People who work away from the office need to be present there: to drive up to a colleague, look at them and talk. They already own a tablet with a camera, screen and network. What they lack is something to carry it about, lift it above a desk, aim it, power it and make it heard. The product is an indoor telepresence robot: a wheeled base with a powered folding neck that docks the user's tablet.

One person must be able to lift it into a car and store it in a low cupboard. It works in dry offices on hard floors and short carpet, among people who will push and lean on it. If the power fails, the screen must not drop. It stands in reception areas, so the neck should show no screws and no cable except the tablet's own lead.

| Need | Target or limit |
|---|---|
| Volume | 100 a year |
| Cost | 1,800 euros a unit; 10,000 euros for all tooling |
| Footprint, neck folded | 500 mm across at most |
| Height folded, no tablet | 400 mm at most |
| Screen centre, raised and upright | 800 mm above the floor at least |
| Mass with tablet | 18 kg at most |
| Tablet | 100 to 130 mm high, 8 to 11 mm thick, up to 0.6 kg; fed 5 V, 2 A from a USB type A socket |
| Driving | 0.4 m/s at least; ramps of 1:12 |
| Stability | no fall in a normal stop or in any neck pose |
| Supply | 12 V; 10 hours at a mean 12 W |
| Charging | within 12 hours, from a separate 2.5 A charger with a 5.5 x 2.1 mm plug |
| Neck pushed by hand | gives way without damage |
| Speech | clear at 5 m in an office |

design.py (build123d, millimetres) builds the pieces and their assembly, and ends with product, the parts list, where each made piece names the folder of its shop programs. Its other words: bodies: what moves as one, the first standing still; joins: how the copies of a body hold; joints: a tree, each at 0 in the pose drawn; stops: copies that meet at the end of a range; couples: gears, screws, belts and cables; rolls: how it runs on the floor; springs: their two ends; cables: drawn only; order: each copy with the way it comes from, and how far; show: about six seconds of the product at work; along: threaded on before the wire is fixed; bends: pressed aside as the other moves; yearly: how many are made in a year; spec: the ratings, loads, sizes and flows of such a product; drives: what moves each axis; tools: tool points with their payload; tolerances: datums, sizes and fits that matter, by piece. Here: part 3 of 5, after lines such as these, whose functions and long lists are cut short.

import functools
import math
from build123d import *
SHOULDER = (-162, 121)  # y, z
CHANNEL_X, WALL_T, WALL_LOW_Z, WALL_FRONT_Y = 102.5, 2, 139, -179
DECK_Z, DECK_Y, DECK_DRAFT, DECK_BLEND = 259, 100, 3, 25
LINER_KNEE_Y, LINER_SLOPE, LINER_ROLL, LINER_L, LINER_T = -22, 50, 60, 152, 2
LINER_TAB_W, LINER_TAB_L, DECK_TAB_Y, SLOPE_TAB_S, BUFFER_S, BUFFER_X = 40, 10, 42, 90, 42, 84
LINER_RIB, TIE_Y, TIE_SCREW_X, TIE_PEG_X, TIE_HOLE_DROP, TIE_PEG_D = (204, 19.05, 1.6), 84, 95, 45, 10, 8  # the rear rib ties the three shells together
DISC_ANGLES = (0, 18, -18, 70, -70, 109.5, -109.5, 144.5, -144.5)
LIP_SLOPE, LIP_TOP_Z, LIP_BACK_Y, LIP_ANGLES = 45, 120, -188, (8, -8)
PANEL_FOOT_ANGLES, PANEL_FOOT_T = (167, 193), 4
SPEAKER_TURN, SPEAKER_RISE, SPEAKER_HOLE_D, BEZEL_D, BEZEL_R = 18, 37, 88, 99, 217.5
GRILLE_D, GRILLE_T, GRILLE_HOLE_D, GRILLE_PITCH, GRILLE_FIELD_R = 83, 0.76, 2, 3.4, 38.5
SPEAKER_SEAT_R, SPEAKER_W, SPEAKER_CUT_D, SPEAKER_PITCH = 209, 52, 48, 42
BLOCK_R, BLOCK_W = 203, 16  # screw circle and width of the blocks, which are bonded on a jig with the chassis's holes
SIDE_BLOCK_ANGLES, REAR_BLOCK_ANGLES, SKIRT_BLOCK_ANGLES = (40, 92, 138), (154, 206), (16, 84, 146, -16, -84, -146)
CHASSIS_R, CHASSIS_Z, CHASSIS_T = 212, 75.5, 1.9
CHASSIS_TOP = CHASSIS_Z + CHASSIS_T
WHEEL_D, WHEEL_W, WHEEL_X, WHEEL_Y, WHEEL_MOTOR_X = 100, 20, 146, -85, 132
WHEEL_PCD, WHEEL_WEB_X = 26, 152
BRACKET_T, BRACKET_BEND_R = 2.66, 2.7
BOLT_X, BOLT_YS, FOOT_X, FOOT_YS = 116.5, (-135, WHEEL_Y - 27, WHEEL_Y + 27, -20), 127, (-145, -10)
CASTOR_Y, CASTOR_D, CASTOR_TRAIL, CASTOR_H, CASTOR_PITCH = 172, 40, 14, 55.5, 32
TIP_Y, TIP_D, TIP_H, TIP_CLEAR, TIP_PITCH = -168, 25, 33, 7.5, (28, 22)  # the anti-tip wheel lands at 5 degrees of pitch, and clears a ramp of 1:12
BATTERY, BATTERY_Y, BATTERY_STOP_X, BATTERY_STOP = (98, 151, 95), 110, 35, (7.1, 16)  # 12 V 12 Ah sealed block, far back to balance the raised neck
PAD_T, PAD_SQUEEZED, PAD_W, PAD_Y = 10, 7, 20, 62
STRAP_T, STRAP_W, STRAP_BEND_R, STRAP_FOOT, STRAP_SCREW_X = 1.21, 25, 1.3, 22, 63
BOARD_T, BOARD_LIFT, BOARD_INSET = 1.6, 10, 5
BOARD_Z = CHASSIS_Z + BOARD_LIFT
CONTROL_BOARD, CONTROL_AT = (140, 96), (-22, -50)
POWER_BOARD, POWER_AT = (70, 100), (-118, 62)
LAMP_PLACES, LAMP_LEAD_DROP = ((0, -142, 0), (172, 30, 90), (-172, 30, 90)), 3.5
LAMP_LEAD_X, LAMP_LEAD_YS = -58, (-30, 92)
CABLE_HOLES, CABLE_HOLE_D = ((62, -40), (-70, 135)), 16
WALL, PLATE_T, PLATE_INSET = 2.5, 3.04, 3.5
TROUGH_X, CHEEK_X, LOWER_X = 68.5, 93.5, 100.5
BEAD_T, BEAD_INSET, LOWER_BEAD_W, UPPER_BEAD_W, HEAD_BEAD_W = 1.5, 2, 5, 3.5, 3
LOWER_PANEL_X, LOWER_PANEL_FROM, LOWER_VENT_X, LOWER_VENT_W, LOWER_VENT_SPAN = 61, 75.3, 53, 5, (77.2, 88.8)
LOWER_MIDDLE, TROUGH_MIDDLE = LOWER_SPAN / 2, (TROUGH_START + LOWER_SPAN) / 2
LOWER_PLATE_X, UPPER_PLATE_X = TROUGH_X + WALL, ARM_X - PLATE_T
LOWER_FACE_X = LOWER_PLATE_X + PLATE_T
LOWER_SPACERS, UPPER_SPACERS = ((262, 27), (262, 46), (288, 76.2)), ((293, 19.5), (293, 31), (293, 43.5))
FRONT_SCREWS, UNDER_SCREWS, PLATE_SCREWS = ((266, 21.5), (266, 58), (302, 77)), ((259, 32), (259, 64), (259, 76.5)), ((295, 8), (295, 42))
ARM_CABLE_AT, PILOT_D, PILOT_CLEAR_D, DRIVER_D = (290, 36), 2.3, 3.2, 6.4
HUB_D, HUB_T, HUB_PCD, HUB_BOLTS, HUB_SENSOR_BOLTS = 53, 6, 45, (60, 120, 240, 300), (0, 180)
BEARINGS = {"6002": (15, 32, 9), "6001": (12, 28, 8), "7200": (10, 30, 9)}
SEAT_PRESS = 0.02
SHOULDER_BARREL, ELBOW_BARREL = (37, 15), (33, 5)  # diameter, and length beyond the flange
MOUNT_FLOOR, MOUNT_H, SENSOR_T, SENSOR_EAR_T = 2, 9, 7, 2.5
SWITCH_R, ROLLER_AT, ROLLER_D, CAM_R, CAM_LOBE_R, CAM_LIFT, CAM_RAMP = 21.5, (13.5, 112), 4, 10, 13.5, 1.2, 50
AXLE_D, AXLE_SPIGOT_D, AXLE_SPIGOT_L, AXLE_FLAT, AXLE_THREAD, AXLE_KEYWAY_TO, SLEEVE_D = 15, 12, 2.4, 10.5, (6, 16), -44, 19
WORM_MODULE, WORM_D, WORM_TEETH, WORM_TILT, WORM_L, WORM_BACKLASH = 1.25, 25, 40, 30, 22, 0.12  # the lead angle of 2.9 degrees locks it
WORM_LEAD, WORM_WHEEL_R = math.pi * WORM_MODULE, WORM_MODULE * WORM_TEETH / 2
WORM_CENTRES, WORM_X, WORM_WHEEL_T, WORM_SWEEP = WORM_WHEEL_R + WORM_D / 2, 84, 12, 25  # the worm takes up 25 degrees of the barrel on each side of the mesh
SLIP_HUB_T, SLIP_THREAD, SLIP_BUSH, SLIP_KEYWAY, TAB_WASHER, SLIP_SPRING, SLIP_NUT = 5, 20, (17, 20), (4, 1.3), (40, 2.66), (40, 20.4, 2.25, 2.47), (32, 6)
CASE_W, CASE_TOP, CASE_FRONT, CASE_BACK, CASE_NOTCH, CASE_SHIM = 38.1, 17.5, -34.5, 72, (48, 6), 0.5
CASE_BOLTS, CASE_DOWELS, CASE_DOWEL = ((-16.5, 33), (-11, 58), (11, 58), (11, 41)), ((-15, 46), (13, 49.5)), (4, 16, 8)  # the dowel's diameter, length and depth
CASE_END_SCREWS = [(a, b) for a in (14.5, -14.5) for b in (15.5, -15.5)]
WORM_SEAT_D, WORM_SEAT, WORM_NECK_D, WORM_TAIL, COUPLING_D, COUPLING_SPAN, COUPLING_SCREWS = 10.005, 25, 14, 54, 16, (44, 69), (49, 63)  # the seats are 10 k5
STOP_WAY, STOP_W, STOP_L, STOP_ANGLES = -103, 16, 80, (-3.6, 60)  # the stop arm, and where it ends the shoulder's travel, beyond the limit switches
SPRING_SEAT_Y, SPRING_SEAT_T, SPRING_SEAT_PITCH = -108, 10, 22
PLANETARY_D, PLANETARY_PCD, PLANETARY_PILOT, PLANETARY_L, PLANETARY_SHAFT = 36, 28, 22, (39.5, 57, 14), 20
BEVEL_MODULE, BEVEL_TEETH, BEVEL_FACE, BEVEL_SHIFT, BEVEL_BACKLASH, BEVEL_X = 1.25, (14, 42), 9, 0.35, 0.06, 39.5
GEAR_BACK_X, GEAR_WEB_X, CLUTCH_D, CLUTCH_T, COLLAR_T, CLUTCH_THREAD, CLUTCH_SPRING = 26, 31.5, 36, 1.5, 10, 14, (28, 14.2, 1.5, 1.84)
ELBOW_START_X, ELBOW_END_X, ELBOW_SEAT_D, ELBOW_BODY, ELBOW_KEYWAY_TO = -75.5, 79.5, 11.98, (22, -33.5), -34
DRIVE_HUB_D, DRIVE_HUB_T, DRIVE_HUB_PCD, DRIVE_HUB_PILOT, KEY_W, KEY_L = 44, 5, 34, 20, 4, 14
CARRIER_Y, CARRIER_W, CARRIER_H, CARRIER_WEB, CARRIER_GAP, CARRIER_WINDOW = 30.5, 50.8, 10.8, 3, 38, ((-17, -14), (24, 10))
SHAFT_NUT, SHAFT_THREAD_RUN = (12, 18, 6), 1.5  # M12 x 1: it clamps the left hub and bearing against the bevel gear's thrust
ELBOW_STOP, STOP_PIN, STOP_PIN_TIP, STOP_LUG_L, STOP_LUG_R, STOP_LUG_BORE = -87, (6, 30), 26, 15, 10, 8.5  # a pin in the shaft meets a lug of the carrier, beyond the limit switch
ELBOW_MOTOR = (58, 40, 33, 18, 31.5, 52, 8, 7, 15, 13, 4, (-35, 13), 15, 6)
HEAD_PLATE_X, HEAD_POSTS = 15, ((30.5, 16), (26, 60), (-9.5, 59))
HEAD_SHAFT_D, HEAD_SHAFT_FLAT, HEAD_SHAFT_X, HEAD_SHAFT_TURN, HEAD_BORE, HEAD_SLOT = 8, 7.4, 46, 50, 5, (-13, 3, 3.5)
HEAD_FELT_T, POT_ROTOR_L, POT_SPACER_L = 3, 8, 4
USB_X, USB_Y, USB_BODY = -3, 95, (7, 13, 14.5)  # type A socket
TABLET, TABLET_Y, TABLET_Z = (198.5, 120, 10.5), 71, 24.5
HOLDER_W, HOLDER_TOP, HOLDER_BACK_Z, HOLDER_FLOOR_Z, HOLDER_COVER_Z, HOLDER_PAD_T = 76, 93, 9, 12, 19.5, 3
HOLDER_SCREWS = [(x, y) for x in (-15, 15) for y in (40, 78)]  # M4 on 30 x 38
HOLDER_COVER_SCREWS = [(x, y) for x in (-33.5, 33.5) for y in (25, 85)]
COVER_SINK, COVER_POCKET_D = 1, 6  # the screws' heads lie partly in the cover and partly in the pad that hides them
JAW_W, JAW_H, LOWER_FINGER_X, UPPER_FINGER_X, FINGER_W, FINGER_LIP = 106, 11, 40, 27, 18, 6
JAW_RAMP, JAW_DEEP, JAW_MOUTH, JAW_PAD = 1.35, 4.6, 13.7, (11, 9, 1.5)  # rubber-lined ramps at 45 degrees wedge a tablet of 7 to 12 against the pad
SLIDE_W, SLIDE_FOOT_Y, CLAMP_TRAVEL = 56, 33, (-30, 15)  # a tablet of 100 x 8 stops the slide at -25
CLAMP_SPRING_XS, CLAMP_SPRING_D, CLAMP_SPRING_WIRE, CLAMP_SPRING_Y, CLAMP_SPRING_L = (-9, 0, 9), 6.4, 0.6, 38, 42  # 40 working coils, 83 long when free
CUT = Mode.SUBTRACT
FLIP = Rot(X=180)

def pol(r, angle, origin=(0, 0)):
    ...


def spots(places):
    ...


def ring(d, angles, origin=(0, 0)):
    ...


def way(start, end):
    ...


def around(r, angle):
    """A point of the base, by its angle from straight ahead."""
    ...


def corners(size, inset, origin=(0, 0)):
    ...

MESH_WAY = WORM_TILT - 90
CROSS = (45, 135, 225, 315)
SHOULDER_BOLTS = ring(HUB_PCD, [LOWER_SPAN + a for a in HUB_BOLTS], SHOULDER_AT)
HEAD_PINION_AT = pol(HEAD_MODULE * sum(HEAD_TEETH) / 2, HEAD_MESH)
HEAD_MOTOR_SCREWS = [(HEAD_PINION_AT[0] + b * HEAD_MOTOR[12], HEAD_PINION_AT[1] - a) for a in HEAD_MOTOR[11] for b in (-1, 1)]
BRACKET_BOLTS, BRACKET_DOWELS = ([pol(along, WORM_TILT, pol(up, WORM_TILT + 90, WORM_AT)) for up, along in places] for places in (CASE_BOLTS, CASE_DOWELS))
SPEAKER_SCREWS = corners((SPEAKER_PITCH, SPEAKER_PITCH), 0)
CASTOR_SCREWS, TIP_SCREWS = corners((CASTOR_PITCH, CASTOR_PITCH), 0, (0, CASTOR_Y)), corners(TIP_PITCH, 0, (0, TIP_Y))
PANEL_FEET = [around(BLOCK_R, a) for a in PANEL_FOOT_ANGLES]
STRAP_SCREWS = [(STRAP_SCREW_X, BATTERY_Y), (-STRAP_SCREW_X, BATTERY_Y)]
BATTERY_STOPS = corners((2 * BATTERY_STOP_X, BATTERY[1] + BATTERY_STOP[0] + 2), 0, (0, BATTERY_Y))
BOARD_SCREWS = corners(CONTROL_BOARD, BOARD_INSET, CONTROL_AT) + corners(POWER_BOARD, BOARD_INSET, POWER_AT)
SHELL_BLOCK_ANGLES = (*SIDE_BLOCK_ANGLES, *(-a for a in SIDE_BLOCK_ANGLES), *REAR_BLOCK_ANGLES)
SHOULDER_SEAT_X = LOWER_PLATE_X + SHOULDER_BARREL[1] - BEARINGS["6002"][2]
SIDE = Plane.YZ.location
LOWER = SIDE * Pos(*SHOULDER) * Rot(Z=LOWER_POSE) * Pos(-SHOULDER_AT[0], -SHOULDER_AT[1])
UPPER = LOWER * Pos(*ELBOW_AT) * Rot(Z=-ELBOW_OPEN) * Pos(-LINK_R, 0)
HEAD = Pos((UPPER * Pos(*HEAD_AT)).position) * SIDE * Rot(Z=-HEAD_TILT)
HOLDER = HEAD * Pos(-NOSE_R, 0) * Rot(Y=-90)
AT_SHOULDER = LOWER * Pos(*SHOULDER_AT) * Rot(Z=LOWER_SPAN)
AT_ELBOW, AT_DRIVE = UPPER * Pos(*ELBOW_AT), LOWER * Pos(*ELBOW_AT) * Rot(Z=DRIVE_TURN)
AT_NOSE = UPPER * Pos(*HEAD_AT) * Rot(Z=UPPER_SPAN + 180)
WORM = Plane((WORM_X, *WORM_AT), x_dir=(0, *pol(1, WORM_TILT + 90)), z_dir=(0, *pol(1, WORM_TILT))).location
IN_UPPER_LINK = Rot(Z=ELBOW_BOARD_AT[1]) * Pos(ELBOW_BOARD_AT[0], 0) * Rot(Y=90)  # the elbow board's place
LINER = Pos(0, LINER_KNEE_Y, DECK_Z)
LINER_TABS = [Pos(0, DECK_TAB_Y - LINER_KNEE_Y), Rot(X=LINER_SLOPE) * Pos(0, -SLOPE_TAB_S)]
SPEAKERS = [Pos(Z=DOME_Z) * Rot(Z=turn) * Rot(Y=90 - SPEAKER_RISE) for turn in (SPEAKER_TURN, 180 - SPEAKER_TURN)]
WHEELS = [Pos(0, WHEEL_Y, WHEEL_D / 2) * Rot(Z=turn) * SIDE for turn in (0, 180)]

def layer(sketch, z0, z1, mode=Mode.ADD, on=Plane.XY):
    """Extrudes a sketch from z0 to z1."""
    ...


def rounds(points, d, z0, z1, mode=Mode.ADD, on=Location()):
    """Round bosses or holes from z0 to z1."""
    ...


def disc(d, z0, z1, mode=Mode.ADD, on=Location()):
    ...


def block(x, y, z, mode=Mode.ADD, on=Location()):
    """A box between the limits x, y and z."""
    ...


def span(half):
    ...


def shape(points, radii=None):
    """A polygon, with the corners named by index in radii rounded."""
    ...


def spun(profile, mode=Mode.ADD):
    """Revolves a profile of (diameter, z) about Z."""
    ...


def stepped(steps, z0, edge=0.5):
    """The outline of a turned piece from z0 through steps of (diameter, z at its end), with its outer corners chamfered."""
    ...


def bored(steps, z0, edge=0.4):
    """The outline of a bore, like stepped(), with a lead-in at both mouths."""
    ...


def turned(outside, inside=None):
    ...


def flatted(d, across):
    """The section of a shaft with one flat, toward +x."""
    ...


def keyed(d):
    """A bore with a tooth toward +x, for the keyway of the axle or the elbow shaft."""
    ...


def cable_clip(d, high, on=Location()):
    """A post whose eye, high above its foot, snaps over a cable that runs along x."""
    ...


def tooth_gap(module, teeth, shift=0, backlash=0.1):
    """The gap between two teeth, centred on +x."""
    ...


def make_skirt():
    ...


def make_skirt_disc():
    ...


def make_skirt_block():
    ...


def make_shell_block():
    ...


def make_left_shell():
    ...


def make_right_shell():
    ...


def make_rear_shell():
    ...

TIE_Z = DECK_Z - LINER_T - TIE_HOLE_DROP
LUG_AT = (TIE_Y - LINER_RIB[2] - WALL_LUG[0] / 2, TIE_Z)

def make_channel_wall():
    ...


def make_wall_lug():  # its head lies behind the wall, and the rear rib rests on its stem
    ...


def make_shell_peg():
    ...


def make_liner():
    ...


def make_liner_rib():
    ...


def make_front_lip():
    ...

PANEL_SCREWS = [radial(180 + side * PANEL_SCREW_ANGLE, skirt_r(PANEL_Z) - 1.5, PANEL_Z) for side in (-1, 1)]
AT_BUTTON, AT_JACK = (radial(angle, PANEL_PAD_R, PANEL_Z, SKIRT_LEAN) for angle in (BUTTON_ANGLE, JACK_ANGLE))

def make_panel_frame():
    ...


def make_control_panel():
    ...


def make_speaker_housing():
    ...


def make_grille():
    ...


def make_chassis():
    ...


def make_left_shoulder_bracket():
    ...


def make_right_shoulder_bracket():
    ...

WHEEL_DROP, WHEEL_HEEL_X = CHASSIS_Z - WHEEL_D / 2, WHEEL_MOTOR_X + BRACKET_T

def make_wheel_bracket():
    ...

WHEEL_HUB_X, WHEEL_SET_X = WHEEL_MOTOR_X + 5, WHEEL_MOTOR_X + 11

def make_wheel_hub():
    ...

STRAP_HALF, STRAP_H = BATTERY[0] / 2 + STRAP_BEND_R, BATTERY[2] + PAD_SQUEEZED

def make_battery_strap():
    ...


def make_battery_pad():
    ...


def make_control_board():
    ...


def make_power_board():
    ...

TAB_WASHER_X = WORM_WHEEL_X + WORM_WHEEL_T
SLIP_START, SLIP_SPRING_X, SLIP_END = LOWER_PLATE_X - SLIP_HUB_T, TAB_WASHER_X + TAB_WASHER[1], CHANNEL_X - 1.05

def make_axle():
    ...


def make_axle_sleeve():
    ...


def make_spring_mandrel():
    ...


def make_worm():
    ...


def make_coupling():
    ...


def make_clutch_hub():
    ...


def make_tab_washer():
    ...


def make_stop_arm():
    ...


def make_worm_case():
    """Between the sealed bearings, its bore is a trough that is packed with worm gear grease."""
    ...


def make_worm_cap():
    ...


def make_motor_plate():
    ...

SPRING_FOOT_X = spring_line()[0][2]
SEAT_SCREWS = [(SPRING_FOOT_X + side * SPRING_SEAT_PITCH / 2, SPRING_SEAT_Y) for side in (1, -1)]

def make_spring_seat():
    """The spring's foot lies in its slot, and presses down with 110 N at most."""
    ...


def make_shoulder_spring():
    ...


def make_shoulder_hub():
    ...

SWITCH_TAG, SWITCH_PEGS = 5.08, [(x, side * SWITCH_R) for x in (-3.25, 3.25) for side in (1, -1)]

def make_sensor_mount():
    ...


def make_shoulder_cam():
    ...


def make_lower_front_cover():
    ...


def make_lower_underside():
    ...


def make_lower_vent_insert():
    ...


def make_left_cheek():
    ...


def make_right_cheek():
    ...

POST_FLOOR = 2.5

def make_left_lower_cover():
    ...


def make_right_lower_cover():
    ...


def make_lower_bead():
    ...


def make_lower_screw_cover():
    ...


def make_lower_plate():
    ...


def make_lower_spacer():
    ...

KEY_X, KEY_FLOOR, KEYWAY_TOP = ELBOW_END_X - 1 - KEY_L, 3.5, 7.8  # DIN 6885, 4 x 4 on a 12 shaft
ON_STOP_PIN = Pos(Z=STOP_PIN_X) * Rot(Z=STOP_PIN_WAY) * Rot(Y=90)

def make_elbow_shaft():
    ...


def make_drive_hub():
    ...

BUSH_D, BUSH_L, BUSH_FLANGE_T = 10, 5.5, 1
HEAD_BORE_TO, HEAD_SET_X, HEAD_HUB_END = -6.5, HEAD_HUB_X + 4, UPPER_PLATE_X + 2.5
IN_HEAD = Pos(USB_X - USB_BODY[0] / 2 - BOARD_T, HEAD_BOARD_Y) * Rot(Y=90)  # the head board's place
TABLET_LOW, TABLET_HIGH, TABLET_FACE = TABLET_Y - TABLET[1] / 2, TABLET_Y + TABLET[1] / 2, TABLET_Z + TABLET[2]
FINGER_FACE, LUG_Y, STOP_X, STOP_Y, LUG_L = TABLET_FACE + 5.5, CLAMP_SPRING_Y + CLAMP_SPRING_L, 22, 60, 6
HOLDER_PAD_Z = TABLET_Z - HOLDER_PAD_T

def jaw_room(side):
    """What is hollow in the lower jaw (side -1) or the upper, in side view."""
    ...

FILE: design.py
def make_clamp_body():
    foot = TABLET_LOW - JAW_H
    with BuildPart() as body:
        with BuildSketch():
            with Locations((0, 59)):
                RectangleRounded(46, 56, 7)
        extrude(amount=HOLDER_BACK_Z)
        layer(shape([(-JAW_W / 2, foot), (JAW_W / 2, foot), (JAW_W / 2, TABLET_LOW), (HOLDER_W / 2, 44), (HOLDER_W / 2, HOLDER_TOP), (-HOLDER_W / 2, HOLDER_TOP), (-HOLDER_W / 2, 44), (-JAW_W / 2, TABLET_LOW)],
                    {0: 2, 1: 2, 2: 20, 3: 40, 4: 5, 5: 5, 6: 40, 7: 20}), HOLDER_BACK_Z, HOLDER_COVER_Z)
        block(span(JAW_W / 2 - 3), (foot, foot + 5), (HOLDER_COVER_Z, TABLET_FACE - 2))
        for side in (1, -1):
            x, root, tip = side * LOWER_FINGER_X, FINGER_W / 2 + 4, FINGER_W / 2 - 3.5
            layer(shape([(x - root, foot), (x + root, foot), (x + root, foot + 5), (x + tip, TABLET_LOW + FINGER_LIP), (x - tip, TABLET_LOW + FINGER_LIP), (x - root, foot + 5)],
                        {2: 4, 3: 2.5, 4: 2.5, 5: 4}), HOLDER_COVER_Z, FINGER_FACE)
        layer(jaw_room(-1), *span(JAW_W), CUT, Plane.YZ)
        block(span(SLIDE_W / 2 + 0.3), (SLIDE_FOOT_Y + CLAMP_TRAVEL[0] - 0.5, HOLDER_TOP), (HOLDER_FLOOR_Z, HOLDER_COVER_Z), CUT)
        for x in CLAMP_SPRING_XS:
            block((x - 3, x + 3), (LUG_Y, LUG_Y + LUG_L), (HOLDER_FLOOR_Z, HOLDER_COVER_Z - 0.2))
        for side in (1, -1):
            block((side * STOP_X - 2, side * STOP_X + 2), (STOP_Y, STOP_Y + LUG_L), (HOLDER_FLOOR_Z, HOLDER_COVER_Z - 0.2))
        with Locations(*[(x, y, HOLDER_FLOOR_Z - 0.2) for x, y in HOLDER_SCREWS]):
            CounterSinkHole(2.2, 4.5, HOLDER_FLOOR_Z, 90)
        rounds(HOLDER_SCREWS, 9, HOLDER_FLOOR_Z - 0.2, HOLDER_FLOOR_Z, CUT)
        rounds(HOLDER_COVER_SCREWS, PILOT_D, HOLDER_COVER_Z - 9, HOLDER_COVER_Z, CUT)
    return body.part


def make_clamp_slide():
    back, front, tip = HOLDER_FLOOR_Z + 0.3, HOLDER_COVER_Z - 0.3, TABLET_HIGH - FINGER_LIP + 2
    finger = shape([(tip, back), (TABLET_HIGH + 4, back), (TABLET_HIGH + 9, TABLET_FACE - 10), (TABLET_HIGH + 8.5, FINGER_FACE), (tip, FINGER_FACE)], {1: 3, 2: 15, 3: 3, 4: 1.5})
    with BuildPart() as slide:
        block(span(SLIDE_W / 2), (SLIDE_FOOT_Y, TABLET_HIGH), (back, front))
        with BuildSketch(Plane.XY.offset(back)):
            with Locations((0, TABLET_HIGH - 3)):
                RectangleRounded(JAW_W - 16, 8, 3.5)
        extrude(amount=front - back)
        with BuildSketch(Plane.XZ.offset(-TABLET_HIGH - 1)):
            with Locations((0, (front + 2) / 2)):
                RectangleRounded(24, front - 2, 3)  # a thumb tab in the middle opens it without cocking
        extrude(amount=4)
        for side in (1, -1):
            layer(finger, side * UPPER_FINGER_X - FINGER_W / 2, side * UPPER_FINGER_X + FINGER_W / 2, on=Plane.YZ)
            with Locations((side * UPPER_FINGER_X, TABLET_HIGH + 16.9, TABLET_FACE - 2)):
                Sphere(9, mode=CUT)  # a dimple for the fingertip
            block((side * STOP_X - 2.4, side * STOP_X + 2.4), (STOP_Y - CLAMP_TRAVEL[1], STOP_Y + LUG_L - CLAMP_TRAVEL[0]), (back, front), CUT)
        layer(jaw_room(1), *span(JAW_W), CUT, Plane.YZ)
        for x in CLAMP_SPRING_XS:
            block((x - 3.4, x + 3.4), (CLAMP_SPRING_Y, LUG_Y + LUG_L - CLAMP_TRAVEL[0]), (back, front), CUT)
    return slide.part


def clamp_face():
    """The outline that the clamp's cover and its pad share."""
    low = TABLET_LOW + FINGER_LIP + 1
    with BuildSketch() as face:
        with Locations((0, (low + HOLDER_TOP) / 2)):
            RectangleRounded(HOLDER_W, HOLDER_TOP - low, 5)
    return face.sketch


def make_clamp_cover():
    thick = HOLDER_PAD_Z - HOLDER_COVER_Z
    with BuildPart() as cover:
        layer(clamp_face(), 0, thick)
        rounds(HOLDER_COVER_SCREWS, PILOT_CLEAR_D, 0, thick, CUT)
        rounds(HOLDER_COVER_SCREWS, COVER_POCKET_D, thick - COVER_SINK, thick, CUT)
    return cover.part


def make_clamp_pad():
    """Two bonded sheets of equal thickness; the rear one is punched for the heads of the cover's screws."""
    with BuildPart() as pad:
        layer(clamp_face(), 0, HOLDER_PAD_T)
        rounds(HOLDER_COVER_SCREWS, COVER_POCKET_D, 0, HOLDER_PAD_T / 2, CUT)
    return pad.part


def make_clamp_spring():
    with BuildPart() as spring:
        disc(CLAMP_SPRING_D, 0, CLAMP_SPRING_L)
        disc(CLAMP_SPRING_D - 2 * CLAMP_SPRING_WIRE, 0, CLAMP_SPRING_L, CUT)
    return spring.part


# Bought parts

HEADS = {"ISO4762": {3: (5.5, 3, 2.5), 4: (7, 4, 3), 5: (8.5, 5, 4)}, "ISO7380": {3: (5.7, 1.65, 2), 4: (7.6, 2.2, 2.5), 6: (10.5, 3.3, 4)},
         "ISO10642": {3: (6.7, 1.86, 2), 4: (9, 2.48, 2.5)}, "TAPPING": {2.9: (5.5, 2.4, 0), 3.9: (7.4, 3.2, 0)}, "ISO4026": {4: (4, 0, 2)}}


def hexagon(across, z0, z1, mode=Mode.ADD):
    layer(shape(spots([(across / math.sqrt(3), a) for a in range(0, 360, 60)])), z0, z1, mode)


@functools.cache
def make_screw(name):
    kind, size = name.split()
    d, length = map(float, size.lstrip("M").split("x"))
    head, high, key = HEADS[kind][d]
    tip = [(0, -length), (0.2 * d, -length), (d, 0.8 * d - length)] if kind == "TAPPING" else [(0, -length), (0.78 * d, -length), (d, 0.12 * d - length)]
    top = {"ISO4762": [(d, 0), (head, 0), (head, 0.9 * high), (0.9 * head, high)], "ISO7380": [(d, 0), (head, 0), (head, 0.15 * high), (0.85 * head, 0.55 * high), (0.45 * head, high)],
           "ISO10642": [(d, -high), (head, 0)], "TAPPING": [(d, 0), (head, 0), (head, 0.55 * high), (0.65 * head, high)], "ISO4026": [(d, 0)]}[kind]
    crown = top[-1][1]
    with BuildPart() as screw:
        spun([*tip, *top, (0, crown)])
        if key:
            hexagon(key, crown - 0.45 * d, crown, CUT)
        else:
            for turn in (0, 90):
                block(span(0.28 * head), span(0.35), (crown - 1.2, crown), CUT, Rot(Z=turn))
    return screw.part


@functools.cache
def make_ring(bore, d, z0, z1):
    with BuildPart() as piece:
        disc(d, z0, z1)
        disc(bore, z0, z1, CUT)
    return piece.part


@functools.cache
def make_nut(d, across, high):
    with BuildPart() as nut:
        hexagon(across, 0, high)
        disc(d, 0, high, CUT)
    return nut.part


@functools.cache
def make_clinch_nut(d):
    shank, body = {4: (5.4, 7.9), 5: (6.4, 8.7)}[d]
    with BuildPart() as nut:
        spun([(d, -0.9), (shank, -0.9), (shank, 0), (body, 0), (body, 2), (d, 2)])
    return nut.part


def make_bearing_ring(name, outer):
    bore, d, width = BEARINGS[name]
    split = bore + 0.32 * (d - bore)
    return make_ring(split + 0.6, d, 0, width) if outer else make_ring(bore, split, 0, width)


def make_bush():
    with BuildPart() as bush:
        spun([(8.04, BUSH_FLANGE_T), (15, BUSH_FLANGE_T), (15, 0), (BUSH_D, 0), (BUSH_D, BUSH_FLANGE_T - BUSH_L), (8.04, BUSH_FLANGE_T - BUSH_L)])
    return bush.part


@functools.cache
def make_disc_spring(d, bore, t, high):
    """As tightened, with flats for its edges."""
    with BuildPart() as spring:
        spun([(d - 3, 0), (d, 0), (d, t), (bore + 3, high), (bore, high), (bore, high - t)])
    return spring.part


@functools.cache
def make_dowel(d, length):
    with BuildPart() as dowel:
        turned(stepped([(d, length)], 0, 0.1 * d))
    return dowel.part


def make_ring_nut():
    d, high = SLIP_NUT
    with BuildPart() as nut:
        turned([(d - 6, 0), (d, 1.7), (d, high)], [(SLIP_THREAD, 0), (SLIP_THREAD, high)])
        for angle in CROSS:
            block((d / 2 - 2, d), span(2), (0, high), CUT, Rot(Z=angle))
    return nut.part


def make_worm_wheel():
    """Its throat and its teeth wrap round the worm."""
    half, throat, top = WORM_WHEEL_T / 2, WORM_D / 2 - WORM_MODULE, WORM_WHEEL_R + 1.5 * WORM_MODULE

    def section(z):
        wrap = math.asin(2 * z / WORM_D)
        gap = tooth_gap(WORM_MODULE, WORM_TEETH, WORM_D / 2 * (1 - math.cos(wrap)) / WORM_MODULE, WORM_BACKLASH)
        return gap.moved(Pos(Z=z) * Rot(Z=math.degrees(wrap) / WORM_TEETH)).face()

    with BuildPart() as hob:
        loft([section(z) for z in (-half - 0.1, 0, half + 0.1)])
    with BuildPart() as wheel:
        turned(stepped([(2 * top, half)], -half, 0.1), bored([(SLIP_THREAD + 0.04, half)], -half))
        Torus(WORM_CENTRES, throat, mode=CUT)
        with PolarLocations(0, WORM_TEETH, 180 / WORM_TEETH):
            add(hob.part, mode=CUT)
    return wheel.part


def make_key():
    with BuildPart() as key:
        with BuildSketch(Plane((KEY_FLOOR, 0, KEY_X + KEY_L / 2), x_dir=(0, 0, 1), z_dir=(1, 0, 0))):
            SlotOverall(KEY_L, KEY_W)
        extrude(amount=KEY_W)
    return key.part


def make_buffer():
    with BuildPart() as buffer:
        spun([(0, 0), (16, 0), (13.4, -10), (0, -10)])
    return buffer.part


@functools.cache
def make_planetary_case():
    gear, can, encoder = PLANETARY_L
    d, end = PLANETARY_D, -gear - can - encoder
    with BuildPart() as case:
        spun([(8.2, -7), (8.2, 2.5), (PLANETARY_PILOT, 2.5), (PLANETARY_PILOT, 0), (d - 1, 0), (d, -0.5), (d, -gear), (d - 1.5, -gear), (d - 1.5, -gear - 1), (d - 0.2, -gear - 1),
              (d - 0.2, -gear - can), (32, -gear - can), (32, end), (0, end), (0, -7)])
        rounds(ring(PLANETARY_PCD, CROSS), 3, -7, 0, CUT)
        block((4.5, 9.5), span(7.5), (end - 4, end))  # six-way plug
    return case.part


@functools.cache
def make_motor_shaft(d, flat, inside, length, plain):
    with BuildPart() as shaft:
        turned(stepped([(d, length)], -inside, 0.4))
        block((flat - d / 2, d), span(d), (plain, length), CUT)
    return shaft.part


def make_worm_motor_case(size):
    length, wide, high, end, can_d, can_l, shaft, _, _, boss, screw, along, across, deep = size
    back, can = end - length, Pos(Z=-high / 2) * SIDE
    with BuildPart() as case:
        block((back, end), span(wide / 2), (-high, 0))
        fillet(case.edges().filter_by(Axis.Z), 3)
        disc(boss, 0, 1)
        disc(can_d, back - can_l, back, on=can)
        disc(0.4 * can_d, back - can_l - 2.4, back, on=can)
        for side in (1, -1):
            block((side * can_d / 3 - 0.25, side * can_d / 3 + 0.25), span(1.4), (back - can_l - 8, back - can_l), on=can)
        disc(shaft + 0.1, 2 - high, 1, CUT)
        rounds([(x, side * across) for x in along for side in (1, -1)], screw, -deep, 0, CUT)
    return case.part


def bevel_gear(k, back, front):
    """One of the bevel pair, with the cones' apex at the origin and its faces back and front below it."""
    teeth, shift = BEVEL_TEETH[k], (BEVEL_SHIFT, -BEVEL_SHIFT)[k]
    cone, r = math.atan2(teeth, BEVEL_TEETH[1 - k]), BEVEL_MODULE * teeth / 2
    sin, cos = math.sin(cone), math.cos(cone)
    toe, heel = 1 - BEVEL_FACE * sin / r, -r * cos / sin
    at = lambda rise, f=1: (2 * f * (r + rise * cos), f * (heel + rise * sin))
    tip = BEVEL_MODULE * (1 + shift)
    gap = tooth_gap(BEVEL_MODULE, teeth / cos, shift, BEVEL_BACKLASH).moved(Plane((r, 0, heel), x_dir=(cos, 0, sin), z_dir=(-sin, 0, cos)).location * Pos(-r / cos, 0))
    ends = [scale(gap, f, about=(0, 0, 0), mode=Mode.PRIVATE) for f in (1.04, toe - 0.04)]
    with BuildPart() as cutter:
        loft([end.face() for end in ends], ruled=True)
    with BuildPart() as gear:
        spun([(0, -back), at((-back - heel) / sin), at(tip), at(tip, toe), at((-front / toe - heel) / sin, toe), (0, -front)])
        with PolarLocations(0, teeth):
            add(cutter.part, mode=CUT)
        layer(flatted(ELBOW_MOTOR[6] + 0.03, ELBOW_MOTOR[7] + 0.03) if k == 0 else flatted(CLUTCH_THREAD + 0.04, 2 * CLUTCH_THREAD), -back, 0, CUT)
    return gear.part


def make_bevel_pinion():
    return bevel_gear(0, CARRIER_Y - 3, 18.1)


def make_bevel_gear():
    return bevel_gear(1, BEVEL_X - GEAR_BACK_X, BEVEL_X - GEAR_WEB_X)


@functools.cache
def make_angle_sensor():
    with BuildPart() as housing:
        disc(34, 0, SENSOR_T)
        with BuildSketch():
            SlotCenterToCenter(HUB_PCD, 7.8)
        extrude(amount=SENSOR_EAR_T)
        block(span(5), (15, 22), (1, SENSOR_T - 1))  # plug
        disc(20.2, 0, SENSOR_T, CUT)
        rounds(ring(HUB_PCD, HUB_SENSOR_BOLTS), 4.3, 0, SENSOR_T, CUT)
    return housing.part


@functools.cache
def make_sensor_rotor():
    with BuildPart() as rotor:
        disc(20, 0, SENSOR_T)
        layer(keyed(AXLE_D + 0.05), 0, SENSOR_T, CUT)
    return rotor.part


LEVER_FOOT = (5.35, 5.65), (SWITCH_R - 5.45, SWITCH_R - 1), span(1.5)


@functools.cache
def make_limit_switch():
    with BuildPart() as switch:
        block(span(6.4), (SWITCH_R - 5, SWITCH_R + 1.5), span(2.9))
        for x in (-SWITCH_TAG, 0, SWITCH_TAG):
            block((x - 0.45, x + 0.45), (SWITCH_R, SWITCH_R + 4), span(0.25))
        rounds(SWITCH_PEGS[::2], 2, *span(3), CUT)
        block(*LEVER_FOOT, CUT)
    return switch.part


@functools.cache
def make_switch_lever():
    roller, root = pol(*ROLLER_AT), (5.5, SWITCH_R - 5.3)
    with BuildPart() as lever:
        block(*LEVER_FOOT)
        block((0, math.dist(root, roller)), span(0.15), span(1.5), on=Pos(*root) * Rot(Z=way(root, roller)))
        rounds([roller], ROLLER_D, *span(1.5))
    return lever.part


def make_potentiometer():
    with BuildPart() as housing:
        disc(21, -10, 0)
        layer(shape([(-6, 4), (8, 4), (19, 8.5), (19, 15.5), (-6, 15.5)], {2: 3, 3: 3, 4: 3}), -5, 0)
        disc(11.2, -10, 0, CUT)
        disc(17, -3, 0, CUT)
        rounds(HEAD_MOTOR_SCREWS[2:], 3, -5, 0, CUT)
    return housing.part


def make_potentiometer_rotor():
    with BuildPart() as rotor:
        disc(11, -POT_ROTOR_L, 0)
        layer(flatted(HEAD_SHAFT_D, HEAD_SHAFT_FLAT + 0.02), -POT_ROTOR_L, 0, CUT)
    return rotor.part


@functools.cache
def make_wheel_rim():
    inner, outer = WHEEL_X - WHEEL_W / 2, WHEEL_X + WHEEL_W / 2
    with BuildPart() as wheel:
        spun([(14.1, WHEEL_WEB_X), (76, WHEEL_WEB_X), (77, inner), (84, inner), (84, outer), (14.1, outer)])
        rounds(ring(WHEEL_PCD, CROSS), 4.4, WHEEL_WEB_X, outer, CUT)
        rounds(ring(56, range(0, 360, 60)), 15, WHEEL_WEB_X, outer, CUT)
    return wheel.part


@functools.cache
def make_tyre():
    with BuildPart() as tyre:
        disc(WHEEL_D, WHEEL_X - WHEEL_W / 2, WHEEL_X + WHEEL_W / 2)
        fillet(tyre.edges().filter_by(GeomType.CIRCLE), 6)
        disc(84, 0, 2 * WHEEL_X, CUT)
    return tyre.part


def make_castor_plate():
    with BuildPart() as plate:
        with BuildSketch(Plane.XY.offset(CASTOR_H - 2)):
            RectangleRounded(CASTOR_PITCH + 10, CASTOR_PITCH + 10, 5)
        extrude(amount=2)
        spun([(0, CASTOR_H - 2), (27, CASTOR_H - 2), (27, CASTOR_H - 8), (8, CASTOR_H - 8), (8, CASTOR_H - 11), (14, CASTOR_H - 11), (14, CASTOR_H - 13), (0, CASTOR_H - 13)])
        rounds(corners((CASTOR_PITCH, CASTOR_PITCH), 0), 4.5, 0, CASTOR_H, CUT)
    return plate.part


def make_castor_fork():
    crown, axle = CASTOR_H - 8.1, (CASTOR_TRAIL, CASTOR_D / 2)
    leg = shape([(-9, crown), (-9, crown - 6), (axle[0] - 3, axle[1] - 8), (axle[0] + 8, axle[1] - 4), (9, crown)], {2: 5, 3: 5})
    with BuildPart() as fork:
        disc(28, crown - 2.8, crown)
        for side in (1, -1):
            layer(leg, side * 10 - 0.8, side * 10 + 0.8, on=Plane.YZ)
            rounds([axle], 8, side * 10, side * 11.8, on=SIDE)
        rounds([axle], 5, *span(10), on=SIDE)
        disc(8.1, crown - 3, crown, CUT)
    return fork.part


def make_castor_wheel():
    with BuildPart() as wheel:
        disc(CASTOR_D, *span(8))
        fillet(wheel.edges().filter_by(GeomType.CIRCLE), 4)
        disc(12, *span(9))
        disc(5.1, *span(9), CUT)
    return wheel.part

def make_tip_bracket():
    axle = (0, TIP_D / 2)
    leg = shape([(-13, TIP_H - 1), (-4, axle[1] - 5), (4, axle[1] - 5), (13, TIP_H - 1)], {1: 4, 2: 4})
    with BuildPart() as bracket:
        with BuildSketch(Plane.XY.offset(TIP_H - 1.5)):
            RectangleRounded(TIP_PITCH[0] + 10, TIP_PITCH[1] + 10, 4)
        extrude(amount=1.5)
        for side in (1, -1):
            layer(leg, side * 6.6, side * 8.1, on=Plane.YZ)
            rounds([axle], 7, side * 8, side * 9.4, on=SIDE)
        rounds([axle], 4, *span(8), on=SIDE)
        rounds(corners(TIP_PITCH, 0), 4.5, 0, TIP_H, CUT)
    return bracket.part


def make_tip_wheel():
    with BuildPart() as wheel:
        disc(TIP_D, *span(6))
        fillet(wheel.edges().filter_by(GeomType.CIRCLE), 2)
        disc(9, *span(6.4))
        disc(4.1, *span(7), CUT)
    return wheel.part


def make_battery():
    wide, long, high = BATTERY
    with BuildPart() as battery:
        block(span(wide / 2), span(long / 2), (0, high))
        fillet(battery.edges().filter_by(Axis.Z), 3)
        for x in (-28, 28):
            block((x - 4, x + 4), (10 - long / 2, 18 - long / 2), (high, high + 4))
            block((x - 3.15, x + 3.15), (2 - long / 2, 12 - long / 2), (high + 3.2, high + 4))  # 6.3 mm tab
    return battery.part


@functools.cache
def make_lamp_bar():
    with BuildPart() as bar:
        block(span(45), span(6), (-1.6, 0))
        for x in range(-36, 37, 18):
            block((x - 2.5, x + 2.5), span(2.5), (-3.2, -1.6))
    return bar.part


@functools.cache
def make_speaker():
    with BuildPart() as speaker:
        with BuildSketch():
            RectangleRounded(SPEAKER_W, SPEAKER_W, 5)
        extrude(amount=1)
        spun([(0, -32), (40, -32), (40, -18), (28, -18), (SPEAKER_CUT_D - 1, -3), (SPEAKER_CUT_D - 1, 0), (0, 0)])
        spun([(0, 1), (44, 1), (16, -9), (10, -6), (0, -5)], CUT)
        rounds(SPEAKER_SCREWS, 3.4, 0, 1, CUT)
        for y in (-3, 3):
            block((15, 23), (y - 1.2, y + 1.2), (-19, -18.5))  # solder tag
    return speaker.part


def make_grommet():
    with BuildPart() as grommet:
        spun([(12, -2), (19, -2), (20, 0), (CABLE_HOLE_D, 0), (CABLE_HOLE_D, CHASSIS_T), (20, CHASSIS_T), (19, CHASSIS_T + 2), (12, CHASSIS_T + 2)])
    return grommet.part


@functools.cache
def make_lead_clip():
    with BuildPart() as clip:
        block(span(6), span(6), (0, 1))
        cable_clip(2.5, LAMP_LEAD_DROP)
    return clip.part


def make_button():
    with BuildPart() as button:
        spun([(0, -20), (10, -20), (10, -12), (12, -12), (12, 0), (14, 0), (14, 1), (11, 1.5), (10, 1.5), (10, 3), (0, 3)])
    return button.part


def make_jack():
    with BuildPart() as jack:
        spun([(0, -13), (6.5, -13), (6.5, -8), (8, -8), (8, 0), (10, 0), (10, 2), (5.7, 2), (5.7, -7), (2, -7), (2, 1), (0, 1)])
    return jack.part


def make_usb_socket():
    thick, long, wide = USB_BODY
    with BuildPart() as socket:
        block(span(thick / 2), (0, long), span(wide / 2))
        block(span(2.25), (long - 9, long), span(6), CUT)
    return socket.part


def make_usb_plug():
    long = USB_BODY[1]
    with BuildPart() as plug:
        block(span(4), (long + 3, long + 19), span(7.5))
        fillet(plug.edges().filter_by(Axis.Y), 2)
        block(span(2.25), (long - 9, long + 3), span(6))
    return plug.part


def make_micro_plug():
    with BuildPart() as plug:
        block((0.5, 23), span(5), span(3))
        fillet(plug.edges().filter_by(Axis.X), 1.5)
        block((-5, 0.5), span(3.45), span(0.9))
    return plug.part


SCREEN = (151, 94, 0.5)


def make_tablet():
    wide, high, thick = TABLET
    with BuildPart() as tablet:
        with BuildSketch():
            RectangleRounded(wide, high, 8)
        extrude(amount=thick)
        fillet(tablet.faces().sort_by(Axis.Z)[0].edges(), 4)
        chamfer(tablet.faces().sort_by(Axis.Z)[-1].edges(), 0.6)
        block(span(SCREEN[0] / 2), span(SCREEN[1] / 2), (thick - SCREEN[2], thick), CUT)
        block((wide / 2 - 5, wide / 2), span(3.45), (5.6, 7.4), CUT)  # micro USB
    return tablet.part


def make_screen():
    with BuildPart() as screen:
        block(span(SCREEN[0] / 2), span(SCREEN[1] / 2), (TABLET[2] - SCREEN[2], TABLET[2]))
    return screen.part


# Places

# All screws of wheels, drives and axles go in with thread lock.
FASTENERS = {
    "Bracket bolt": "ISO4762 M5x10", "Foot bolt": "ISO4762 M5x8", "Castor screw": "ISO7380 M4x8", "Strap screw": "ISO7380 M4x6", "Skirt screw": "ISO7380 M4x10",
    "Shell screw": "TAPPING 3.9x13", "Board screw": "ISO7380 M3x8", "Panel screw": "TAPPING 2.9x9.5", "Frame screw": "ISO7380 M4x8", "Speaker screw": "TAPPING 2.9x9.5",
    "Wheel motor screw": "ISO7380 M3x8", "Wheel screw": "ISO7380 M4x10", "Wheel set screw": "ISO4026 M4x6", "Anti-tip screw": "ISO7380 M4x8", "Tie screw": "TAPPING 3.9x13", "Seat screw": "TAPPING 3.9x13",
    "Axle screw": "ISO7380 M6x16", "Case screw": "ISO7380 M4x10", "Case end screw": "ISO7380 M3x8", "Motor plate screw": "ISO10642 M3x8", "Coupling set screw": "ISO4026 M4x5",
    "Clutch hub screw, thread lock": "ISO7380 M4x8", "Shoulder hub screw, thread lock": "ISO7380 M4x12", "Sensor screw": "ISO7380 M4x16", "Lower spacer screw": "ISO7380 M4x10", "Drive hub screw, thread lock": "ISO7380 M4x8",
    "Lower cover screw": "TAPPING 2.9x16", "Lower foot screw": "TAPPING 2.9x13", "Lower plate screw": "ISO7380 M3x6", "Carrier screw, thread lock": "ISO7380 M3x10", "Elbow board screw": "TAPPING 2.9x6.5",
    "Elbow hub screw, thread lock": "ISO7380 M4x8", "Elbow motor screw, thread lock": "ISO7380 M4x8", "Upper spacer screw": "ISO7380 M4x10", "Head hub screw": "ISO7380 M3x8", "Head set screw": "ISO4026 M4x8",
    "Fork screw": "TAPPING 2.9x9.5", "Upper cover screw": "TAPPING 2.9x13", "Head motor screw": "ISO7380 M3x8", "Potentiometer screw": "ISO7380 M3x8", "Head shell screw": "ISO4762 M3x12",
    "Clamp screw": "ISO10642 M4x16", "Clamp cover screw": "TAPPING 2.9x9.5",
}


def copies(part, places):
    return [place * part for place in places]


def screws(name, places):
    return copies(make_screw(FASTENERS[name]), places)


def at(frame, points, z, turn=Location()):
    return [frame * Pos(x, y, z) * turn for x, y in points]


def outward(frame, z, points=((0, 0),)):
    """Places on the left, then on the right, whose z points away from the middle."""
    return at(frame, points, z) + at(frame, points, -z, FLIP)


def flat(frame, z, thick):
    """Places of a flat piece that starts at z on the left and on the right."""
    return [frame * Pos(Z=z), frame * Pos(Z=-z - thick)]


WORLD = Location()
CASTOR, TIP = Pos(0, CASTOR_Y), Pos(0, TIP_Y, TIP_CLEAR)
AT_ELBOW_BOARD, AT_HEAD_BOARD = UPPER * IN_UPPER_LINK, HEAD * IN_HEAD
LOWER_CHORD, TROUGH_CHORD = LOWER * Rot(Z=LOWER_MIDDLE), LOWER * Rot(Z=TROUGH_MIDDLE)
MOUNTS = [AT_SHOULDER * Pos(Z=HUB_T - LOWER_PLATE_X), AT_ELBOW * Pos(Z=HUB_T - UPPER_PLATE_X)]
SWITCHES = [p * Pos(Z=MOUNT_FLOOR + 2.9) * turn for p in MOUNTS for turn in (WORLD, FLIP)]
CAMS = [MOUNTS[0], AT_DRIVE * Pos(Z=HUB_T - UPPER_PLATE_X)]
SHOULDER_MOTOR = WORM * Pos(Z=CASE_BACK + PLATE_T) * FLIP
HEAD_DRIVE = HEAD * Pos(*HEAD_PINION_AT, HEAD_PLATE_X)
AT_TABLET, AT_USB = HOLDER * Pos(0, TABLET_Y, TABLET_Z), HEAD * Pos(USB_X, USB_Y)
BRACKET_FEET = [(side * BOLT_X, y) for side in (1, -1) for y in BOLT_YS]
SKIRT_SCREWS = [around(BLOCK_R, a) for a in SKIRT_BLOCK_ANGLES]
CLAMP_SPRINGS = [HOLDER * Pos(x, CLAMP_SPRING_Y, (HOLDER_FLOOR_Z + HOLDER_COVER_Z) / 2) * Rot(X=-90) for x in CLAMP_SPRING_XS]
JAW_PADS = [HOLDER * Pos(0, TABLET_Y, TABLET_FACE) * Rot(Z=turn) * Pos(side * x, -TABLET[1] / 2) * Rot(X=45) * Pos(0, -1, JAW_RAMP / math.sqrt(2) - JAW_PAD[2])
            for turn, x in ((0, LOWER_FINGER_X), (180, UPPER_FINGER_X)) for side in (1, -1)]
CLUTCH_SPRINGS = [AT_ELBOW * Pos(Z=GEAR_WEB_X + CLUTCH_SPRING[3]) * turn for turn in (FLIP, WORLD)]  # rim to rim; the gear slips at 12 N m
LEAD_CLIPS = [(x, LAMP_LEAD_YS[1], 0) for x in (-110, 0, 110)] + [(-100, LAMP_LEAD_YS[0], 0), (LAMP_LEAD_X, -118, 90)]
HEAD_SETS = [p * Rot(Z=HEAD_SHAFT_TURN) * Pos(seat + 8, 0, HEAD_SET_X)
             for p, seat in zip(outward(AT_NOSE, 0), (HEAD_SHAFT_FLAT - HEAD_SHAFT_D / 2, HEAD_SHAFT_D / 2 - 0.02))]  # the left bears on the flat, the right on the full wall
SET = Rot(Y=90)

if __name__ == "__main__":
    assembly = Compound(children=[
        Pos(Z=CHASSIS_Z) * make_chassis(),  # Chassis-1
        WORLD * make_skirt(),  # Skirt-1
        *copies(make_skirt_disc(), [Rot(Z=a) for a in DISC_ANGLES]),  # Skirt disc
        *copies(make_skirt_block(), [Rot(Z=a) for a in SKIRT_BLOCK_ANGLES]),  # Skirt block
        *screws("Skirt screw", at(WORLD, SKIRT_SCREWS, CHASSIS_Z - 5, FLIP)),  # Skirt screw
        *copies(make_clinch_nut(4), at(WORLD, SKIRT_SCREWS, CHASSIS_TOP) + at(WORLD, STRAP_SCREWS + PANEL_FEET, CHASSIS_Z, FLIP)),  # Chassis nut
        *copies(make_grommet(), at(WORLD, CABLE_HOLES, CHASSIS_Z)),  # Grommet
        WORLD * make_panel_frame(),  # Panel frame-1
        *screws("Frame screw", at(WORLD, PANEL_FEET, CHASSIS_TOP + PANEL_FOOT_T)),  # Frame screw
        WORLD * make_control_panel(),  # Control panel-1
        *screws("Panel screw", PANEL_SCREWS),  # Panel screw
        AT_BUTTON * make_button(),  # Power button-1
        AT_BUTTON * Pos(Z=-9) * make_nut(12, 18, 6),  # Button nut-1
        AT_JACK * make_jack(),  # Charging socket-1
        AT_JACK * Pos(Z=-7) * make_nut(8, 13, 4),  # Socket nut-1
        WORLD * make_left_shell(),  # Left shell-1
        WORLD * make_right_shell(),  # Right shell-1
        WORLD * make_rear_shell(),  # Rear shell-1
        WORLD * make_front_lip(),  # Front lip-1
        *copies(make_shell_block(), [Rot(Z=a) for a in SHELL_BLOCK_ANGLES]),  # Shell block
        *screws("Shell screw", at(WORLD, [around(BLOCK_R, a) for a in SHELL_BLOCK_ANGLES + LIP_ANGLES], CHASSIS_Z, FLIP)),  # Shell screw
        *copies(make_channel_wall(), flat(SIDE, CHANNEL_X, WALL_T)),  # Channel wall
        LINER * make_liner(),  # Liner-1
        *copies(make_liner_rib(), [Pos(0, TIE_Y, DECK_Z - LINER_T) * FLIP, LINER * LINER_TABS[1] * Pos(0, LINER_RIB[1] / 2, -LINER_T) * FLIP]),  # Liner rib
        *copies(make_wall_lug(), [Pos(0, *LUG_AT) * Rot(Y=turn) for turn in (0, 180)]),  # Wall lug
        *screws("Tie screw", [Pos(side * TIE_SCREW_X, TIE_Y, TIE_Z) * Rot(X=-90) for side in (1, -1)]),  # Tie screw
        *copies(make_shell_peg(), [Pos(side * TIE_PEG_X, 0) for side in (1, -1)]),  # Shell peg
        *copies(make_buffer(), at(LINER * Rot(X=LINER_SLOPE), [(BUFFER_X, -BUFFER_S), (-BUFFER_X, -BUFFER_S)], 0, FLIP)),  # Rest buffer
        *copies(make_speaker_housing(), SPEAKERS),  # Speaker housing
        *copies(make_speaker(), [p * Pos(Z=SPEAKER_SEAT_R) for p in SPEAKERS]),  # Speaker
        *screws("Speaker screw", [q for p in SPEAKERS for q in at(p, SPEAKER_SCREWS, SPEAKER_SEAT_R + 1)]),  # Speaker screw
        *copies(make_grille(), [p * Pos(Z=BEZEL_R - GRILLE_T) for p in SPEAKERS]),  # Grille
        *copies(make_battery_pad(), at(WORLD, [(0, BATTERY_Y - PAD_Y), (0, BATTERY_Y + PAD_Y)], CHASSIS_TOP)),  # Battery pad
        *copies(make_ring(5, BATTERY_STOP[0], 0, BATTERY_STOP[1]), at(WORLD, BATTERY_STOPS, CHASSIS_Z)),  # Battery stop
        Pos(0, BATTERY_Y, CHASSIS_TOP + PAD_SQUEEZED) * make_battery(),  # Battery-1
        Pos(0, BATTERY_Y, CHASSIS_TOP + STRAP_H) * make_battery_strap(),  # Battery strap-1
        *screws("Strap screw", at(WORLD, STRAP_SCREWS, CHASSIS_TOP + STRAP_T)),  # Strap screw
        *copies(make_ring(3, 4.2, 0, BOARD_LIFT), at(WORLD, BOARD_SCREWS, CHASSIS_Z)),  # Board standoff
        Pos(*CONTROL_AT, BOARD_Z) * make_control_board(),  # Control board-1
        Pos(*POWER_AT, BOARD_Z) * make_power_board(),  # Power board-1
        *screws("Board screw", at(WORLD, BOARD_SCREWS, BOARD_Z + BOARD_T)),  # Board screw
        *copies(make_lamp_bar(), [Pos(x, y, CHASSIS_Z) * Rot(Z=a) for x, y, a in LAMP_PLACES]),  # Floor lamp
        *copies(make_lead_clip(), [Pos(x, y, CHASSIS_Z) * Rot(Z=a) * FLIP for x, y, a in LEAD_CLIPS]),  # Lead clip
        CASTOR * make_castor_plate(),  # Castor plate-1
        CASTOR * make_castor_fork(),  # Castor fork-1
        CASTOR * Pos(0, CASTOR_TRAIL, CASTOR_D / 2) * SIDE * make_castor_wheel(),  # Castor wheel-1
        *copies(make_nut(4, 7, CHASSIS_Z - CASTOR_H), at(WORLD, CASTOR_SCREWS, CASTOR_H)),  # Castor spacer
        *screws("Castor screw", at(WORLD, CASTOR_SCREWS, CHASSIS_TOP) + at(WORLD, CASTOR_SCREWS, CASTOR_H - 2, FLIP)),  # Castor screw
        TIP * make_tip_bracket(),  # Anti-tip bracket-1
        TIP * Pos(Z=TIP_D / 2) * SIDE * make_tip_wheel(),  # Anti-tip wheel-1
        *copies(make_nut(4, 7, CHASSIS_Z - TIP_CLEAR - TIP_H), at(WORLD, TIP_SCREWS, TIP_CLEAR + TIP_H)),  # Anti-tip spacer
        *screws("Anti-tip screw", at(WORLD, TIP_SCREWS, CHASSIS_TOP) + at(WORLD, TIP_SCREWS, TIP_CLEAR + TIP_H - 1.5, FLIP)),  # Anti-tip screw
        *copies(make_wheel_bracket(), [p * Pos(0, WHEEL_DROP, WHEEL_HEEL_X) * SIDE.inverse() * Rot(Y=180) for p in WHEELS]),  # Wheel bracket
        *copies(make_planetary_case(), [p * Pos(Z=WHEEL_MOTOR_X) for p in WHEELS]),  # Wheel motor
        *copies(make_motor_shaft(8, 7, 7, PLANETARY_SHAFT, 5), [p * Pos(Z=WHEEL_MOTOR_X) for p in WHEELS]),  # Wheel motor shaft
        *screws("Wheel motor screw", [q for p in WHEELS for q in at(p, ring(PLANETARY_PCD, CROSS), WHEEL_HEEL_X)]),  # Wheel motor screw
        *copies(make_wheel_hub(), WHEELS),  # Wheel hub
        *screws("Wheel set screw", [p * Pos(9, 0, WHEEL_SET_X) * SET for p in WHEELS]),  # Wheel set screw
        *copies(make_wheel_rim(), WHEELS),  # Wheel
        *copies(make_tyre(), WHEELS),  # Tyre
        *screws("Wheel screw", [q for p in WHEELS for q in at(p, ring(WHEEL_PCD, CROSS), WHEEL_WEB_X + 4)]),  # Wheel screw
        Pos(CHANNEL_X, 0, CHASSIS_TOP) * make_left_shoulder_bracket(),  # Left shoulder bracket-1
        Pos(-CHANNEL_X, 0, CHASSIS_TOP) * make_right_shoulder_bracket(),  # Right shoulder bracket-1
        *copies(make_clinch_nut(5), at(WORLD, BRACKET_FEET, CHASSIS_TOP + BRACKET_T)),  # Bracket nut
        *screws("Bracket bolt", at(WORLD, [p for p in BRACKET_FEET if p[1] in BOLT_YS[1:3]], CHASSIS_Z - BRACKET_T, FLIP)),  # Bracket bolt
        *screws("Foot bolt", at(WORLD, [p for p in BRACKET_FEET if p[1] not in BOLT_YS[1:3]], CHASSIS_Z, FLIP)),  # Foot bolt
        AT_SHOULDER * make_axle(),  # Axle-1
        *copies(make_ring(6.4, 18, 0, 1.6), outward(AT_SHOULDER, CHANNEL_X + BRACKET_T)),  # Axle washer
        *screws("Axle screw", outward(AT_SHOULDER, CHANNEL_X + BRACKET_T + 1.6)),  # Axle screw
        AT_SHOULDER * FLIP * Pos(Z=LOWER_PLATE_X + SHOULDER_BARREL[1] + 0.05) * make_axle_sleeve(),  # Axle sleeve-1
        AT_SHOULDER * make_ring(15.1, 21, CHANNEL_X - 1, CHANNEL_X),  # Axle thrust washer-1
        AT_SHOULDER * make_spring_mandrel(),  # Spring mandrel-1
        SIDE * Pos(*SHOULDER) * make_shoulder_spring(),  # Shoulder spring-1
        Pos(SPRING_FOOT_X, SPRING_SEAT_Y, CHASSIS_TOP) * make_spring_seat(),  # Spring seat-1
        *screws("Seat screw", at(WORLD, SEAT_SCREWS, CHASSIS_Z, FLIP)),  # Seat screw
        CAMS[0] * make_shoulder_cam(),  # Shoulder cam-1
        WORM * make_worm_case(),  # Worm case-1
        *screws("Case screw", at(SIDE, BRACKET_BOLTS, CHANNEL_X + BRACKET_T)),  # Case screw
        *copies(make_dowel(*CASE_DOWEL[:2]), at(SIDE, BRACKET_DOWELS, CHANNEL_X - CASE_DOWEL[2])),  # Case dowel
        WORM * make_ring(22, 30, CASE_FRONT, CASE_FRONT + CASE_SHIM),  # Worm shim-1
        WORM * Pos(Z=CASE_FRONT - PLATE_T) * make_worm_cap(),  # Worm cap-1
        WORM * Pos(Z=CASE_BACK) * make_motor_plate(),  # Motor plate-1
        *screws("Case end screw", at(WORM, CASE_END_SCREWS, CASE_FRONT - PLATE_T, FLIP) + at(WORM, CASE_END_SCREWS, CASE_BACK + PLATE_T)),  # Case end screw
        *screws("Motor plate screw", at(WORM, ring(PLANETARY_PCD, CROSS), CASE_BACK + 0.05, FLIP)),  # Motor plate screw
        SHOULDER_MOTOR * make_planetary_case(),  # Shoulder motor-1
        SHOULDER_MOTOR * make_motor_shaft(8, 7, 7, PLANETARY_SHAFT, 5),  # Shoulder motor shaft-1
        WORM * make_worm(),  # Worm-1
        WORM * make_coupling(),  # Coupling-1
        *screws("Coupling set screw", [WORM * Pos(8, 0, z) * SET for z in COUPLING_SCREWS]),  # Coupling set screw
        *copies(make_bearing_ring("7200", False), outward(WORM, WORM_SEAT)),  # Worm bearing inner
        *copies(make_bearing_ring("7200", True), outward(WORM, WORM_SEAT)),  # Worm bearing outer
        SIDE * Pos(*SHOULDER, WORM_X) * Rot(Z=MESH_WAY) * make_worm_wheel(),  # Worm wheel-1
        AT_SHOULDER * make_clutch_hub(),  # Clutch hub-1
        AT_SHOULDER * make_ring(AXLE_D + 0.03, SLIP_BUSH[0] + SEAT_PRESS, SLIP_START, SLIP_START + SLIP_BUSH[1]),  # Clutch hub bush-1
        AT_SHOULDER * Pos(Z=TAB_WASHER_X) * make_tab_washer(),  # Tab washer-1
        AT_SHOULDER * Pos(Z=SLIP_SPRING_X) * make_disc_spring(*SLIP_SPRING),  # Shoulder clutch spring-1
        AT_SHOULDER * Pos(Z=SLIP_SPRING_X + SLIP_SPRING[3]) * make_ring_nut(),  # Shoulder clutch nut-1
        *screws("Clutch hub screw, thread lock", at(LOWER, SHOULDER_BOLTS, LOWER_FACE_X)),  # Clutch hub screw, thread lock
        SIDE * Pos(*SHOULDER, -LOWER_FACE_X - PLATE_T) * Rot(Z=STOP_WAY - 90) * make_stop_arm(),  # Stop arm-1
        *screws("Shoulder hub screw, thread lock", at(LOWER, SHOULDER_BOLTS, -LOWER_FACE_X - PLATE_T, FLIP)),  # Shoulder hub screw, thread lock
        AT_SHOULDER * FLIP * Pos(Z=LOWER_PLATE_X) * make_shoulder_hub(),  # Shoulder hub-1
        AT_SHOULDER * FLIP * Pos(Z=SHOULDER_SEAT_X) * make_bearing_ring("6002", False),  # Shoulder bearing inner-1
        AT_SHOULDER * FLIP * Pos(Z=SHOULDER_SEAT_X) * make_bearing_ring("6002", True),  # Shoulder bearing outer-1
        *copies(make_sensor_mount(), MOUNTS),  # Sensor mount
        *copies(make_limit_switch(), SWITCHES),  # Limit switch
        *copies(make_switch_lever(), SWITCHES),  # Limit switch lever
        *copies(make_angle_sensor(), [p * Pos(Z=MOUNT_H) for p in MOUNTS]),  # Angle sensor
        *copies(make_sensor_rotor(), [p * Pos(Z=MOUNT_H) for p in CAMS]),  # Angle sensor rotor
        *screws("Sensor screw", [q for p in MOUNTS for q in at(p, ring(HUB_PCD, HUB_SENSOR_BOLTS), MOUNT_H + SENSOR_EAR_T)]),  # Sensor screw
        *copies(make_lower_plate(), flat(LOWER, LOWER_PLATE_X, PLATE_T)),  # Lower plate
        *copies(make_lower_spacer(), at(LOWER, spots(LOWER_SPACERS), 0)),  # Lower spacer
        *screws("Lower spacer screw", outward(LOWER, LOWER_FACE_X, spots(LOWER_SPACERS))),  # Lower spacer screw
        TROUGH_CHORD * make_lower_front_cover(),  # Lower front cover-1
        TROUGH_CHORD * make_lower_underside(),  # Lower underside-1
        *copies(make_lower_vent_insert(), flat(LOWER, LOWER_VENT_X, 0)),  # Lower vent insert
        LOWER_CHORD * make_left_cheek(),  # Left cheek-1
        LOWER_CHORD * make_right_cheek(),  # Right cheek-1
        LOWER_CHORD * make_left_lower_cover(),  # Left lower cover-1
        LOWER_CHORD * make_right_lower_cover(),  # Right lower cover-1
        *screws("Lower cover screw", outward(LOWER, LOWER_FACE_X + POST_FLOOR, spots(FRONT_SCREWS[:2] + UNDER_SCREWS[:2]))),  # Lower cover screw
        *screws("Lower foot screw", outward(LOWER, LOWER_FACE_X, spots(FRONT_SCREWS[2:] + UNDER_SCREWS[2:]))),  # Lower foot screw
        *screws("Lower plate screw", outward(LOWER, LOWER_FACE_X + POST_FLOOR, spots(PLATE_SCREWS))),  # Lower plate screw
        *copies(make_lower_bead(), flat(LOWER, LOWER_X - BEAD_T, BEAD_T)),  # Lower bead
        *copies(make_lower_screw_cover(), flat(LOWER, LOWER_X - BEAD_T, BEAD_T)),  # Lower screw cover
        AT_DRIVE * make_elbow_shaft(),  # Elbow shaft-1
        AT_DRIVE * make_key(),  # Elbow key-1
        AT_DRIVE * ON_STOP_PIN * Pos(Z=STOP_PIN_TIP - STOP_PIN[1]) * make_dowel(*STOP_PIN),  # Elbow stop pin-1
        AT_DRIVE * Pos(Z=ELBOW_END_X) * make_nut(*SHAFT_NUT),  # Elbow shaft nut, thread lock-1
        *copies(make_drive_hub(), outward(AT_DRIVE, 0)),  # Drive hub
